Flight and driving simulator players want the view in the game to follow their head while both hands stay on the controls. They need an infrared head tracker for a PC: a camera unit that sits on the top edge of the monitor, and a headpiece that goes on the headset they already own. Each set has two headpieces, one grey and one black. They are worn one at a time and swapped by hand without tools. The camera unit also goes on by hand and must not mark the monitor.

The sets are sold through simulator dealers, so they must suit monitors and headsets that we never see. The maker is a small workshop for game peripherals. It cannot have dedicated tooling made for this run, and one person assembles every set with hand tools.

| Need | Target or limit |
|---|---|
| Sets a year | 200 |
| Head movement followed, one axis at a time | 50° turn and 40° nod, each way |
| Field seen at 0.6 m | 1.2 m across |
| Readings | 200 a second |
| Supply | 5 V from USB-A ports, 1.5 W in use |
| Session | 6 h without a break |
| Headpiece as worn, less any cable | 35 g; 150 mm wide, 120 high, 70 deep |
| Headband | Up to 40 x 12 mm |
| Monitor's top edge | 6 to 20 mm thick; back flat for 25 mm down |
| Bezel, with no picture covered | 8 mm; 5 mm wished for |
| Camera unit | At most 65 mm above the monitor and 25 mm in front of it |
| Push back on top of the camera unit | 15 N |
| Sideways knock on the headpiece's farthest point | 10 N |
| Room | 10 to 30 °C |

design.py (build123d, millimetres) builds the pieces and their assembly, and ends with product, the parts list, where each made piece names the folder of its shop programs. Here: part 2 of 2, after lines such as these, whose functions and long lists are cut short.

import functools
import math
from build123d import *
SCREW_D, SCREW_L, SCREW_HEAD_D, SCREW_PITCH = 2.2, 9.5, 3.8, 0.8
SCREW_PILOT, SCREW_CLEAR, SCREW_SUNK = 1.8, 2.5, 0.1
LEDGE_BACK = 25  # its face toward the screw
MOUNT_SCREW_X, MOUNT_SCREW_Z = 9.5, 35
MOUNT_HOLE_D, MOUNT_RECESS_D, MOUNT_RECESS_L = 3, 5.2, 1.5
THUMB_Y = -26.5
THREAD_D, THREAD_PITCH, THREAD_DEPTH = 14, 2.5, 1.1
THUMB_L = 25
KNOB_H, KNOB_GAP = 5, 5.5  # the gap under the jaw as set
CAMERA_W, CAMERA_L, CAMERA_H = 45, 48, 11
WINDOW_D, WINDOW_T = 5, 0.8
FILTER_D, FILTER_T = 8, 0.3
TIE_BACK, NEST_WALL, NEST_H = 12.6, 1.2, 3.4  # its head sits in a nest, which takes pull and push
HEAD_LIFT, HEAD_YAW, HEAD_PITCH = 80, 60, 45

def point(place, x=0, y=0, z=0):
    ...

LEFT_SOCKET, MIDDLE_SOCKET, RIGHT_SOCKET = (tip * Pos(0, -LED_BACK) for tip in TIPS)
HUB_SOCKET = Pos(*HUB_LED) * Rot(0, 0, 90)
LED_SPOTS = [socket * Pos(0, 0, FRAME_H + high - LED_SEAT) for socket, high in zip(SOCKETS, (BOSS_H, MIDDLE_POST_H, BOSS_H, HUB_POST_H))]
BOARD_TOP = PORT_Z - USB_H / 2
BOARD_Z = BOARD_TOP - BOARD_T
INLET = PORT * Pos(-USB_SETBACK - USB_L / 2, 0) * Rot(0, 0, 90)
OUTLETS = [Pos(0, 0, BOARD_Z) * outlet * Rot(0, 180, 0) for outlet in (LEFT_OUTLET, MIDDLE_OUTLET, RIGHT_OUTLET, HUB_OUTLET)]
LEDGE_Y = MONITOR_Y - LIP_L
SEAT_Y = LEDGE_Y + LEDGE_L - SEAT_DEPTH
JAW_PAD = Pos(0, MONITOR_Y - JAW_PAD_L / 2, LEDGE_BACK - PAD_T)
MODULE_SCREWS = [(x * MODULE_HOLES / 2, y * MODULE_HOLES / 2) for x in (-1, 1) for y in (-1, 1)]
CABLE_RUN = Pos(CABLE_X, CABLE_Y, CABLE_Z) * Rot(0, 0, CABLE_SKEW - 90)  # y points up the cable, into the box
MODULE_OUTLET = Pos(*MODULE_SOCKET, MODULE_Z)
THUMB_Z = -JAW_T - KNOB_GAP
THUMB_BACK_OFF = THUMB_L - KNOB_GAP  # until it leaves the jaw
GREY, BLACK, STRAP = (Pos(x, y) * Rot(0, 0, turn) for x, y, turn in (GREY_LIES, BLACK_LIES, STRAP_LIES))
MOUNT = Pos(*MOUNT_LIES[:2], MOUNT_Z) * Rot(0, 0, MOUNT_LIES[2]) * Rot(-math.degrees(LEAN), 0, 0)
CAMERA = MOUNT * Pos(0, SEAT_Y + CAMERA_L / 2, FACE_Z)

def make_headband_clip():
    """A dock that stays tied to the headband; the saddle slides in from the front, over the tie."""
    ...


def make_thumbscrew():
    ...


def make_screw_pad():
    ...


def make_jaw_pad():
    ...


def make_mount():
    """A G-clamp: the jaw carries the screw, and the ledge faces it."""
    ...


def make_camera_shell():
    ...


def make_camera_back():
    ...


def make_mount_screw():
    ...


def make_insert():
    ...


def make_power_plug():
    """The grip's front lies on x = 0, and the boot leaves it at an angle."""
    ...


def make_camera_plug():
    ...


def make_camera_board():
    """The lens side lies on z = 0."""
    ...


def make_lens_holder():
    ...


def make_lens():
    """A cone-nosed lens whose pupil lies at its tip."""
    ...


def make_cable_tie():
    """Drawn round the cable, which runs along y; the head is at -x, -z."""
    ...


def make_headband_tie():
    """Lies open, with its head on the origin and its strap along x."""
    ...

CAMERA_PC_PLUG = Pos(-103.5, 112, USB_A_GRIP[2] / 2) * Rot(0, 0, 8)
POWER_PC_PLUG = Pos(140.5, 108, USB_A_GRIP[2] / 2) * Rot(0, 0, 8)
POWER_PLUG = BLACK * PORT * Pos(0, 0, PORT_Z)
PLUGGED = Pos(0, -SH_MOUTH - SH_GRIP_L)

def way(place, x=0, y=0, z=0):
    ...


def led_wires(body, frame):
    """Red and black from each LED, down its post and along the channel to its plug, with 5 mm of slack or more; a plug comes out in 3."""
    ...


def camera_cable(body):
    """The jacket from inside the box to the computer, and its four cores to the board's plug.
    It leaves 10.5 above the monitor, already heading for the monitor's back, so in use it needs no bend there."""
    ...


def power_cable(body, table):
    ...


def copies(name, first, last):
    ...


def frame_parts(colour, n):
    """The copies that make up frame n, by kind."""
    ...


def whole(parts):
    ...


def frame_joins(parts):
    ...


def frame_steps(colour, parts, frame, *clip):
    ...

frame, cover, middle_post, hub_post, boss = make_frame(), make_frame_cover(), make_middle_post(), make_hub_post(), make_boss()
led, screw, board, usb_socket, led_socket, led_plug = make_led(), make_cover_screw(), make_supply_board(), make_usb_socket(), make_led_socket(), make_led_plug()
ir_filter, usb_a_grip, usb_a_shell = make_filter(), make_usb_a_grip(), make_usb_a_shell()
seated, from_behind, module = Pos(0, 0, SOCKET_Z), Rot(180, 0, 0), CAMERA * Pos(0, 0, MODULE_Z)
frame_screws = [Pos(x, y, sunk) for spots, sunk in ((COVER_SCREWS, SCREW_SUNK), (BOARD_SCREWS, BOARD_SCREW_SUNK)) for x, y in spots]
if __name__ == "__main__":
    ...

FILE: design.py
    assembly = Compound(children=[
        MOUNT * make_mount(),  # Mount-1
        MOUNT * Pos(0, THUMB_Y, THUMB_Z) * make_thumbscrew(),  # Thumbscrew-1
        MOUNT * Pos(0, THUMB_Y, THUMB_Z + THUMB_L) * make_screw_pad(),  # Screw pad-1
        MOUNT * JAW_PAD * make_jaw_pad(),  # Jaw pad-1
        MOUNT * Pos(MOUNT_SCREW_X, LEDGE_Y + MOUNT_RECESS_L, MOUNT_SCREW_Z) * Rot(90, 0, 0) * make_mount_screw(),  # Mount screw-1
        MOUNT * Pos(MOUNT_SCREW_X, SEAT_Y, MOUNT_SCREW_Z) * Rot(90, 0, 0) * make_insert(),  # Insert-1
        CAMERA * make_camera_shell(),  # Camera shell-1
        CAMERA * Pos(0, 0, -CAMERA_H) * make_camera_back(),  # Camera back-1
        *[CAMERA * Pos(0, 0, -WINDOW_T - k * FILTER_T) * ir_filter for k in range(2)],  # Infrared filter
        module * make_camera_board(),  # Camera board-1
        module * make_lens_holder(),  # Lens holder-1
        module * make_lens(),  # Lens-1
        CAMERA * MODULE_OUTLET * PLUGGED * make_camera_plug(),  # Camera plug-1
        CAMERA * CABLE_RUN * Pos(0, TIE_BACK) * Rot(180, 0, 0) * make_cable_tie(),  # Cable tie-1
        GREY * frame,  # Grey frame-1
        GREY * cover,  # Grey cover-1
        GREY * MIDDLE_SOCKET * seated * middle_post,  # Grey middle post-1
        GREY * HUB_SOCKET * seated * hub_post,  # Grey hub post-1
        *[GREY * socket * seated * boss for socket in (LEFT_SOCKET, RIGHT_SOCKET)],  # Grey boss
        BLACK * frame,  # Black frame-1
        BLACK * cover,  # Black cover-1
        BLACK * MIDDLE_SOCKET * seated * middle_post,  # Black middle post-1
        BLACK * HUB_SOCKET * seated * hub_post,  # Black hub post-1
        *[BLACK * socket * seated * boss for socket in (LEFT_SOCKET, RIGHT_SOCKET)],  # Black boss
        *[place * spot * led for place in (GREY, BLACK) for spot in LED_SPOTS],  # Infrared LED
        *[place * Pos(0, 0, BOARD_Z) * board for place in (GREY, BLACK)],  # Supply board
        *[place * Pos(0, 0, BOARD_TOP) * INLET * usb_socket for place in (GREY, BLACK)],  # USB-C socket
        *[place * outlet * led_socket for place in (GREY, BLACK) for outlet in OUTLETS],  # LED socket
        *[place * outlet * PLUGGED * led_plug for place in (GREY, BLACK) for outlet in OUTLETS],  # LED plug
        *[place * spot * from_behind * screw for place in (GREY, BLACK) for spot in frame_screws],  # Cover screw
        *[CAMERA * Pos(x, y, SCREW_SUNK - CAMERA_H) * from_behind * screw for x, y in MODULE_SCREWS],  # Cover screw
        BLACK * make_headband_clip(),  # Headband clip-1
        STRAP * make_headband_tie(),  # Headband tie-1
        POWER_PLUG * make_power_plug(),  # Power plug-1
        *[place * usb_a_grip for place in (CAMERA_PC_PLUG, POWER_PC_PLUG)],  # USB-A grip
        *[place * usb_a_shell for place in (CAMERA_PC_PLUG, POWER_PC_PLUG)],  # USB-A shell
    ])

    grey, black = frame_parts("Grey", 1), frame_parts("Black", 2)
    finishes = {"Grey": "#9ea3ad plastic", "Black": "#2b2b2d plastic"}
    printed = lambda folder, colour="Black", material="PETG": {"folder": folder, "material": material, "finish": finishes[colour]}
    camera_module = "USB board camera 32 x 32, 5 V 1 W, monochrome global shutter, 230 frames/s, with M7 lens of 100 degrees"
    pc_plug = "USB plug, USB-A, moulded on its cable, 5 V 2 A"
    sight, behind, under = way(MOUNT, 0, 0, 1), way(MOUNT, 0, 0, -1), way(MOUNT, 0, -1)
    thumb_at, turn = list(point(MOUNT, 0, THUMB_Y)), 360 / THREAD_PITCH

    product = {
        "name": "JAXIS Mk1 infrared head tracker",
        "yearly": 200,
        "pieces": {
            "Mount": printed("mount"),
            "Thumbscrew": printed("thumbscrew"),
            "Screw pad": {"folder": "screw_pad", "material": "rubber", "finish": "black rubber"},
            "Jaw pad": {"folder": "jaw_pad", "material": "rubber", "finish": "black rubber"},
            "Camera shell": printed("camera_shell"),
            "Camera back": printed("camera_back"),
            "Headband clip": printed("headband_clip"),
            **{f"{colour} {kind}": printed(kind.replace(" ", "_"), colour, "ABS") for colour in finishes for kind in ("frame", "cover", "middle post", "hub post", "boss")},
            "Supply board": {"folder": "supply_board", "material": "FR4", "finish": "green plastic"},
            "Infrared LED": {"bought": "LED 5 mm straw hat, infrared 850 nm, 120 degrees, rated 100 mA, run at 1.4 V 0.06 W, ready wired with sleeved joints", "material": "epoxy", "finish": "#d5e6f2 plastic", "grams": 0.2},
            "USB-C socket": {"bought": "USB-C receptacle GCT USB4125, 6 pins, 3 A", "material": "stainless steel 304", "finish": "nickel", "grams": 0.6},
            "LED socket": {"bought": "JST SH header SM02B-SRSS-TB, 1 A", "material": "PA6", "finish": "white plastic", "grams": 0.08},  # a polyamide that bears reflow
            "LED plug": {"bought": "JST SH plug SHR-02V-S-B, crimped on its LED's wires, 1 A", "material": "pbt", "finish": "white plastic", "grams": 0.05},
            "Power plug": {"bought": "USB plug, USB-C, angled, moulded on its 1.83 m cable, 5 V 2 A", "material": "PVC", "finish": "black plastic", "grams": 1.8},
            "USB-A grip": {"bought": pc_plug, "material": "PVC", "finish": "black plastic", "grams": 3.5},
            "USB-A shell": {"bought": pc_plug, "material": "stainless steel 304", "finish": "nickel", "grams": 1.3},
            "Camera board": {"bought": camera_module, "material": "FR4", "finish": "#1f5f9c plastic", "grams": 3.5},
            "Lens holder": {"bought": camera_module, "material": "PC", "finish": "black plastic", "grams": 0.1},
            "Lens": {"bought": camera_module, "material": "glass", "finish": "black plastic", "grams": 0.3},
            "Infrared filter": {"bought": "infrared pass filter 8 x 0.3, 850 nm, coated glass", "material": "glass", "finish": "#e9bd9a plastic", "grams": 0.04},
            "Camera plug": {"bought": "JST SH plug SHR-04V-S-B on the camera's USB cable, 1 A", "material": "pbt", "finish": "white plastic", "grams": 0.08},
            "Cable tie": {"bought": "cable tie 2.5 x 100, nylon, 80 N", "material": "pa66", "finish": "white plastic", "grams": 0.13, "flexible": True},
            "Headband tie": {"bought": "releasable cable tie 4.8 x 160, nylon, 220 N", "material": "pa66", "finish": "black plastic", "grams": 1.4},
            "Cover screw": {
                "bought": "countersunk tapping screw ISO 7050 ST2.2 x 9.5", "material": "cold-heading steel C10C", "finish": "blackened steel", "grams": 0.25,
                "threads": [{"male": True, "d": SCREW_D, "pitch": -SCREW_PITCH, "from": [0, 0, -1.1], "to": [0, 0, -SCREW_L]}],
            },
            "Mount screw": {"bought": "ISO7380 M2.5x18", "finish": "blackened steel"},
            "Insert": {"bought": "INSERT M2.5x4"},
        },
        "bodies": {"table": ["Mount-1"], "thumbscrew": ["Thumbscrew-1", "Screw pad-1"], "grey headpiece": whole(grey), "black headpiece": [*whole(black), "Headband clip-1", "Power plug-1"]},
        "joins": [
            *frame_joins(grey), *frame_joins(black),
            ["Headband clip-1", black["frame"], "snap"],  # slides in to the stops under the sprung hooks, and is pulled off by hand
            ["Power plug-1", black["inlet"], "press"],  # held by its springs with 8 to 20 N, and pulled by hand
            ["Screw pad-1", "Thumbscrew-1", "glue"],
            ["Jaw pad-1", "Mount-1", "glue"],
            ["Insert-1", "Camera shell-1", "press"],  # set hot, so that the plastic flows into its knurls
            *[[glass, "Camera shell-1", "glue"] for glass in copies("Infrared filter", 1, 2)],
            ["Camera plug-1", "Camera board-1", "press"],  # held by its contacts, and pulled by hand
        ],
        "joints": [
            # In use the shoulder lies on a monitor's top edge 6 to 23 thick; the screw closes to 4.5, and the bow springs 0.7 at full grip.
            {"name": "thumbscrew", "type": "screw", "on": "table", "moves": "thumbscrew", "at": thumb_at, "axis": sight, "pitch": THREAD_PITCH,
             "range": [-THUMB_BACK_OFF * turn, KNOB_GAP * turn], "comes_out": True, "lifted": True},
            {"name": "head yaw", "type": "turn-slide", "on": "table", "moves": "black headpiece", "at": list(point(BLACK)), "axis": way(BLACK, 0, -0.6, 0.8), "about": way(BLACK, 0, 1),
             "range": {"slide": [0, HEAD_LIFT], "turn": [-HEAD_YAW, HEAD_YAW]}, "after": {"head yaw.slide": HEAD_LIFT}, "loose": True},
            {"name": "head pitch", "type": "turn-slide", "on": "table", "moves": "grey headpiece", "at": list(point(GREY)), "axis": way(GREY, 0, -0.6, 0.8), "about": way(GREY, 1),
             "range": {"slide": [0, HEAD_LIFT], "turn": [-HEAD_PITCH, HEAD_PITCH]}, "after": {"head pitch.slide": HEAD_LIFT}, "loose": True},
        ],
        # Worn, the tie runs through the clip's way and round the headband, and either frame docks in the clip; without the clip it runs through a frame's own slot
        "beside": ["Headband tie-1"],
        "stops": [{"joint": "thumbscrew", "at": KNOB_GAP * turn, "between": ["Thumbscrew-1", "Mount-1"]}],
        # Rails, with no motor, brake or stop button; unplugging cuts each
        #   5 V 0.2 A from the computer: camera cable, four cores, JST SH plug, board camera
        #   5 V 0.09 A from the computer: power cable, USB-C socket, 0.2 A resettable fuse, and two strings at 43 mA:
        #     51 ohm, middle LED, right LED; 51 ohm, hub LED, left LED; each LED on a red and a black wire with a JST SH plug
        "cables": [*camera_cable("table"), power_cable("black headpiece", "table"), *led_wires("grey headpiece", GREY), *led_wires("black headpiece", BLACK)],
        "order": [
            *frame_steps("Grey", grey, GREY), *frame_steps("Black", black, BLACK, "Headband clip-1"),
            {"group": "module", "steps": [
                {"put": ["Camera board-1", "Lens holder-1", "Lens-1"]},
                {"put": ["Camera plug-1"], "from": way(CAMERA * MODULE_OUTLET, 0, -1), "travel": 12},
            ]},
            {"group": "camera", "steps": [
                {"put": ["Camera shell-1"]},
                {"put": ["Insert-1"], "from": under, "travel": 10},
                *[{"put": [glass], "from": behind, "travel": 25} for glass in copies("Infrared filter", 1, 2)],
                {"put": ["@module"], "from": behind, "travel": 25},
                {"put": ["Cable tie-1"], "from": behind, "travel": 25},  # already drawn tight on the cable, which is laid in with it
                {"put": ["Camera back-1"], "from": behind, "travel": 25},
                {"put": copies("Cover screw", 13, 16), "from": behind, "travel": 25},
            ]},
            {"group": "thumbscrew", "steps": [
                {"put": ["Thumbscrew-1"]},
                {"put": ["Screw pad-1"], "from": sight, "travel": 10},  # it is smaller than the thread's core
            ]},
            {"group": "mounted camera", "steps": [
                {"put": ["Mount-1"]},
                {"put": ["Jaw pad-1"], "path": [way(MOUNT, 0, 0, -2), way(MOUNT, 0, -30)]},
                {"put": ["@camera"], "from": way(MOUNT, 0, 1), "travel": 35},
                {"put": ["Mount screw-1"], "from": under, "travel": 35},
                {"put": ["@thumbscrew"], "from": behind, "travel": 25, "lead": THREAD_PITCH, "at": thumb_at},
            ]},
            {"put": ["@mounted camera"]},
            {"put": ["@Grey headpiece"], "from": [-1, 0, 0], "travel": 40},
            {"put": ["@Black headpiece"], "from": [1, 0, 0], "travel": 40},
            {"put": ["Headband tie-1"], "from": [0, 0, 1], "travel": 20},
            {"put": ["Power plug-1"], "from": way(POWER_PLUG, 1), "travel": 15},
            *[{"put": [f"USB-A grip-{k}", f"USB-A shell-{k}"], "from": [0, 0, 1], "travel": 20} for k in (1, 2)],
        ],
        "show": [
            {"move": {"thumbscrew": KNOB_GAP * turn}, "seconds": 1.2},
            {"move": {"thumbscrew": 0}, "seconds": 1.2},
            {"light": True, "seconds": 0.3},
            {"move": {"head yaw.slide": 50, "head pitch.slide": 50}, "seconds": 0.7},
            {"move": {"head yaw.turn": 32, "head pitch.turn": 25}, "seconds": 0.7},
            {"move": {"head yaw.turn": -32, "head pitch.turn": -22}, "seconds": 1.1},
            {"move": {"head yaw.turn": 0, "head pitch.turn": 0}, "seconds": 0.5},
            {"move": {"head yaw.slide": 0, "head pitch.slide": 0}, "seconds": 0.6},
        ],
        "spec": {
            "grams": 2 * 30 + 4 + 50,
            "volts": 5, "watts": 1.5,
            "loads": [
                {"joint": "thumbscrew", "newton_metres": 0.4},
                {"on": "Mount-1", "newtons": 90, "way": sight, "at": list(point(MOUNT, 0, THUMB_Y, LEDGE_BACK))},  # the screw's force under a firm hand, on the ledge
                {"on": "Mount-1", "newtons": 90, "way": behind, "at": list(point(MOUNT, THREAD_D / 2 + THREAD_DEPTH, THUMB_Y))},  # and on the jaw
                {"on": "Camera shell-1", "newtons": 15, "way": behind, "at": list(point(CAMERA, 0, CAMERA_L / 2))},  # a push that tilts the monitor
                {"on": "Black middle post-1", "newtons": 10, "way": way(BLACK, 1), "at": list(point(BLACK * LED_SPOTS[1]))},  # a knock that shifts the headset
            ],
        },
    }
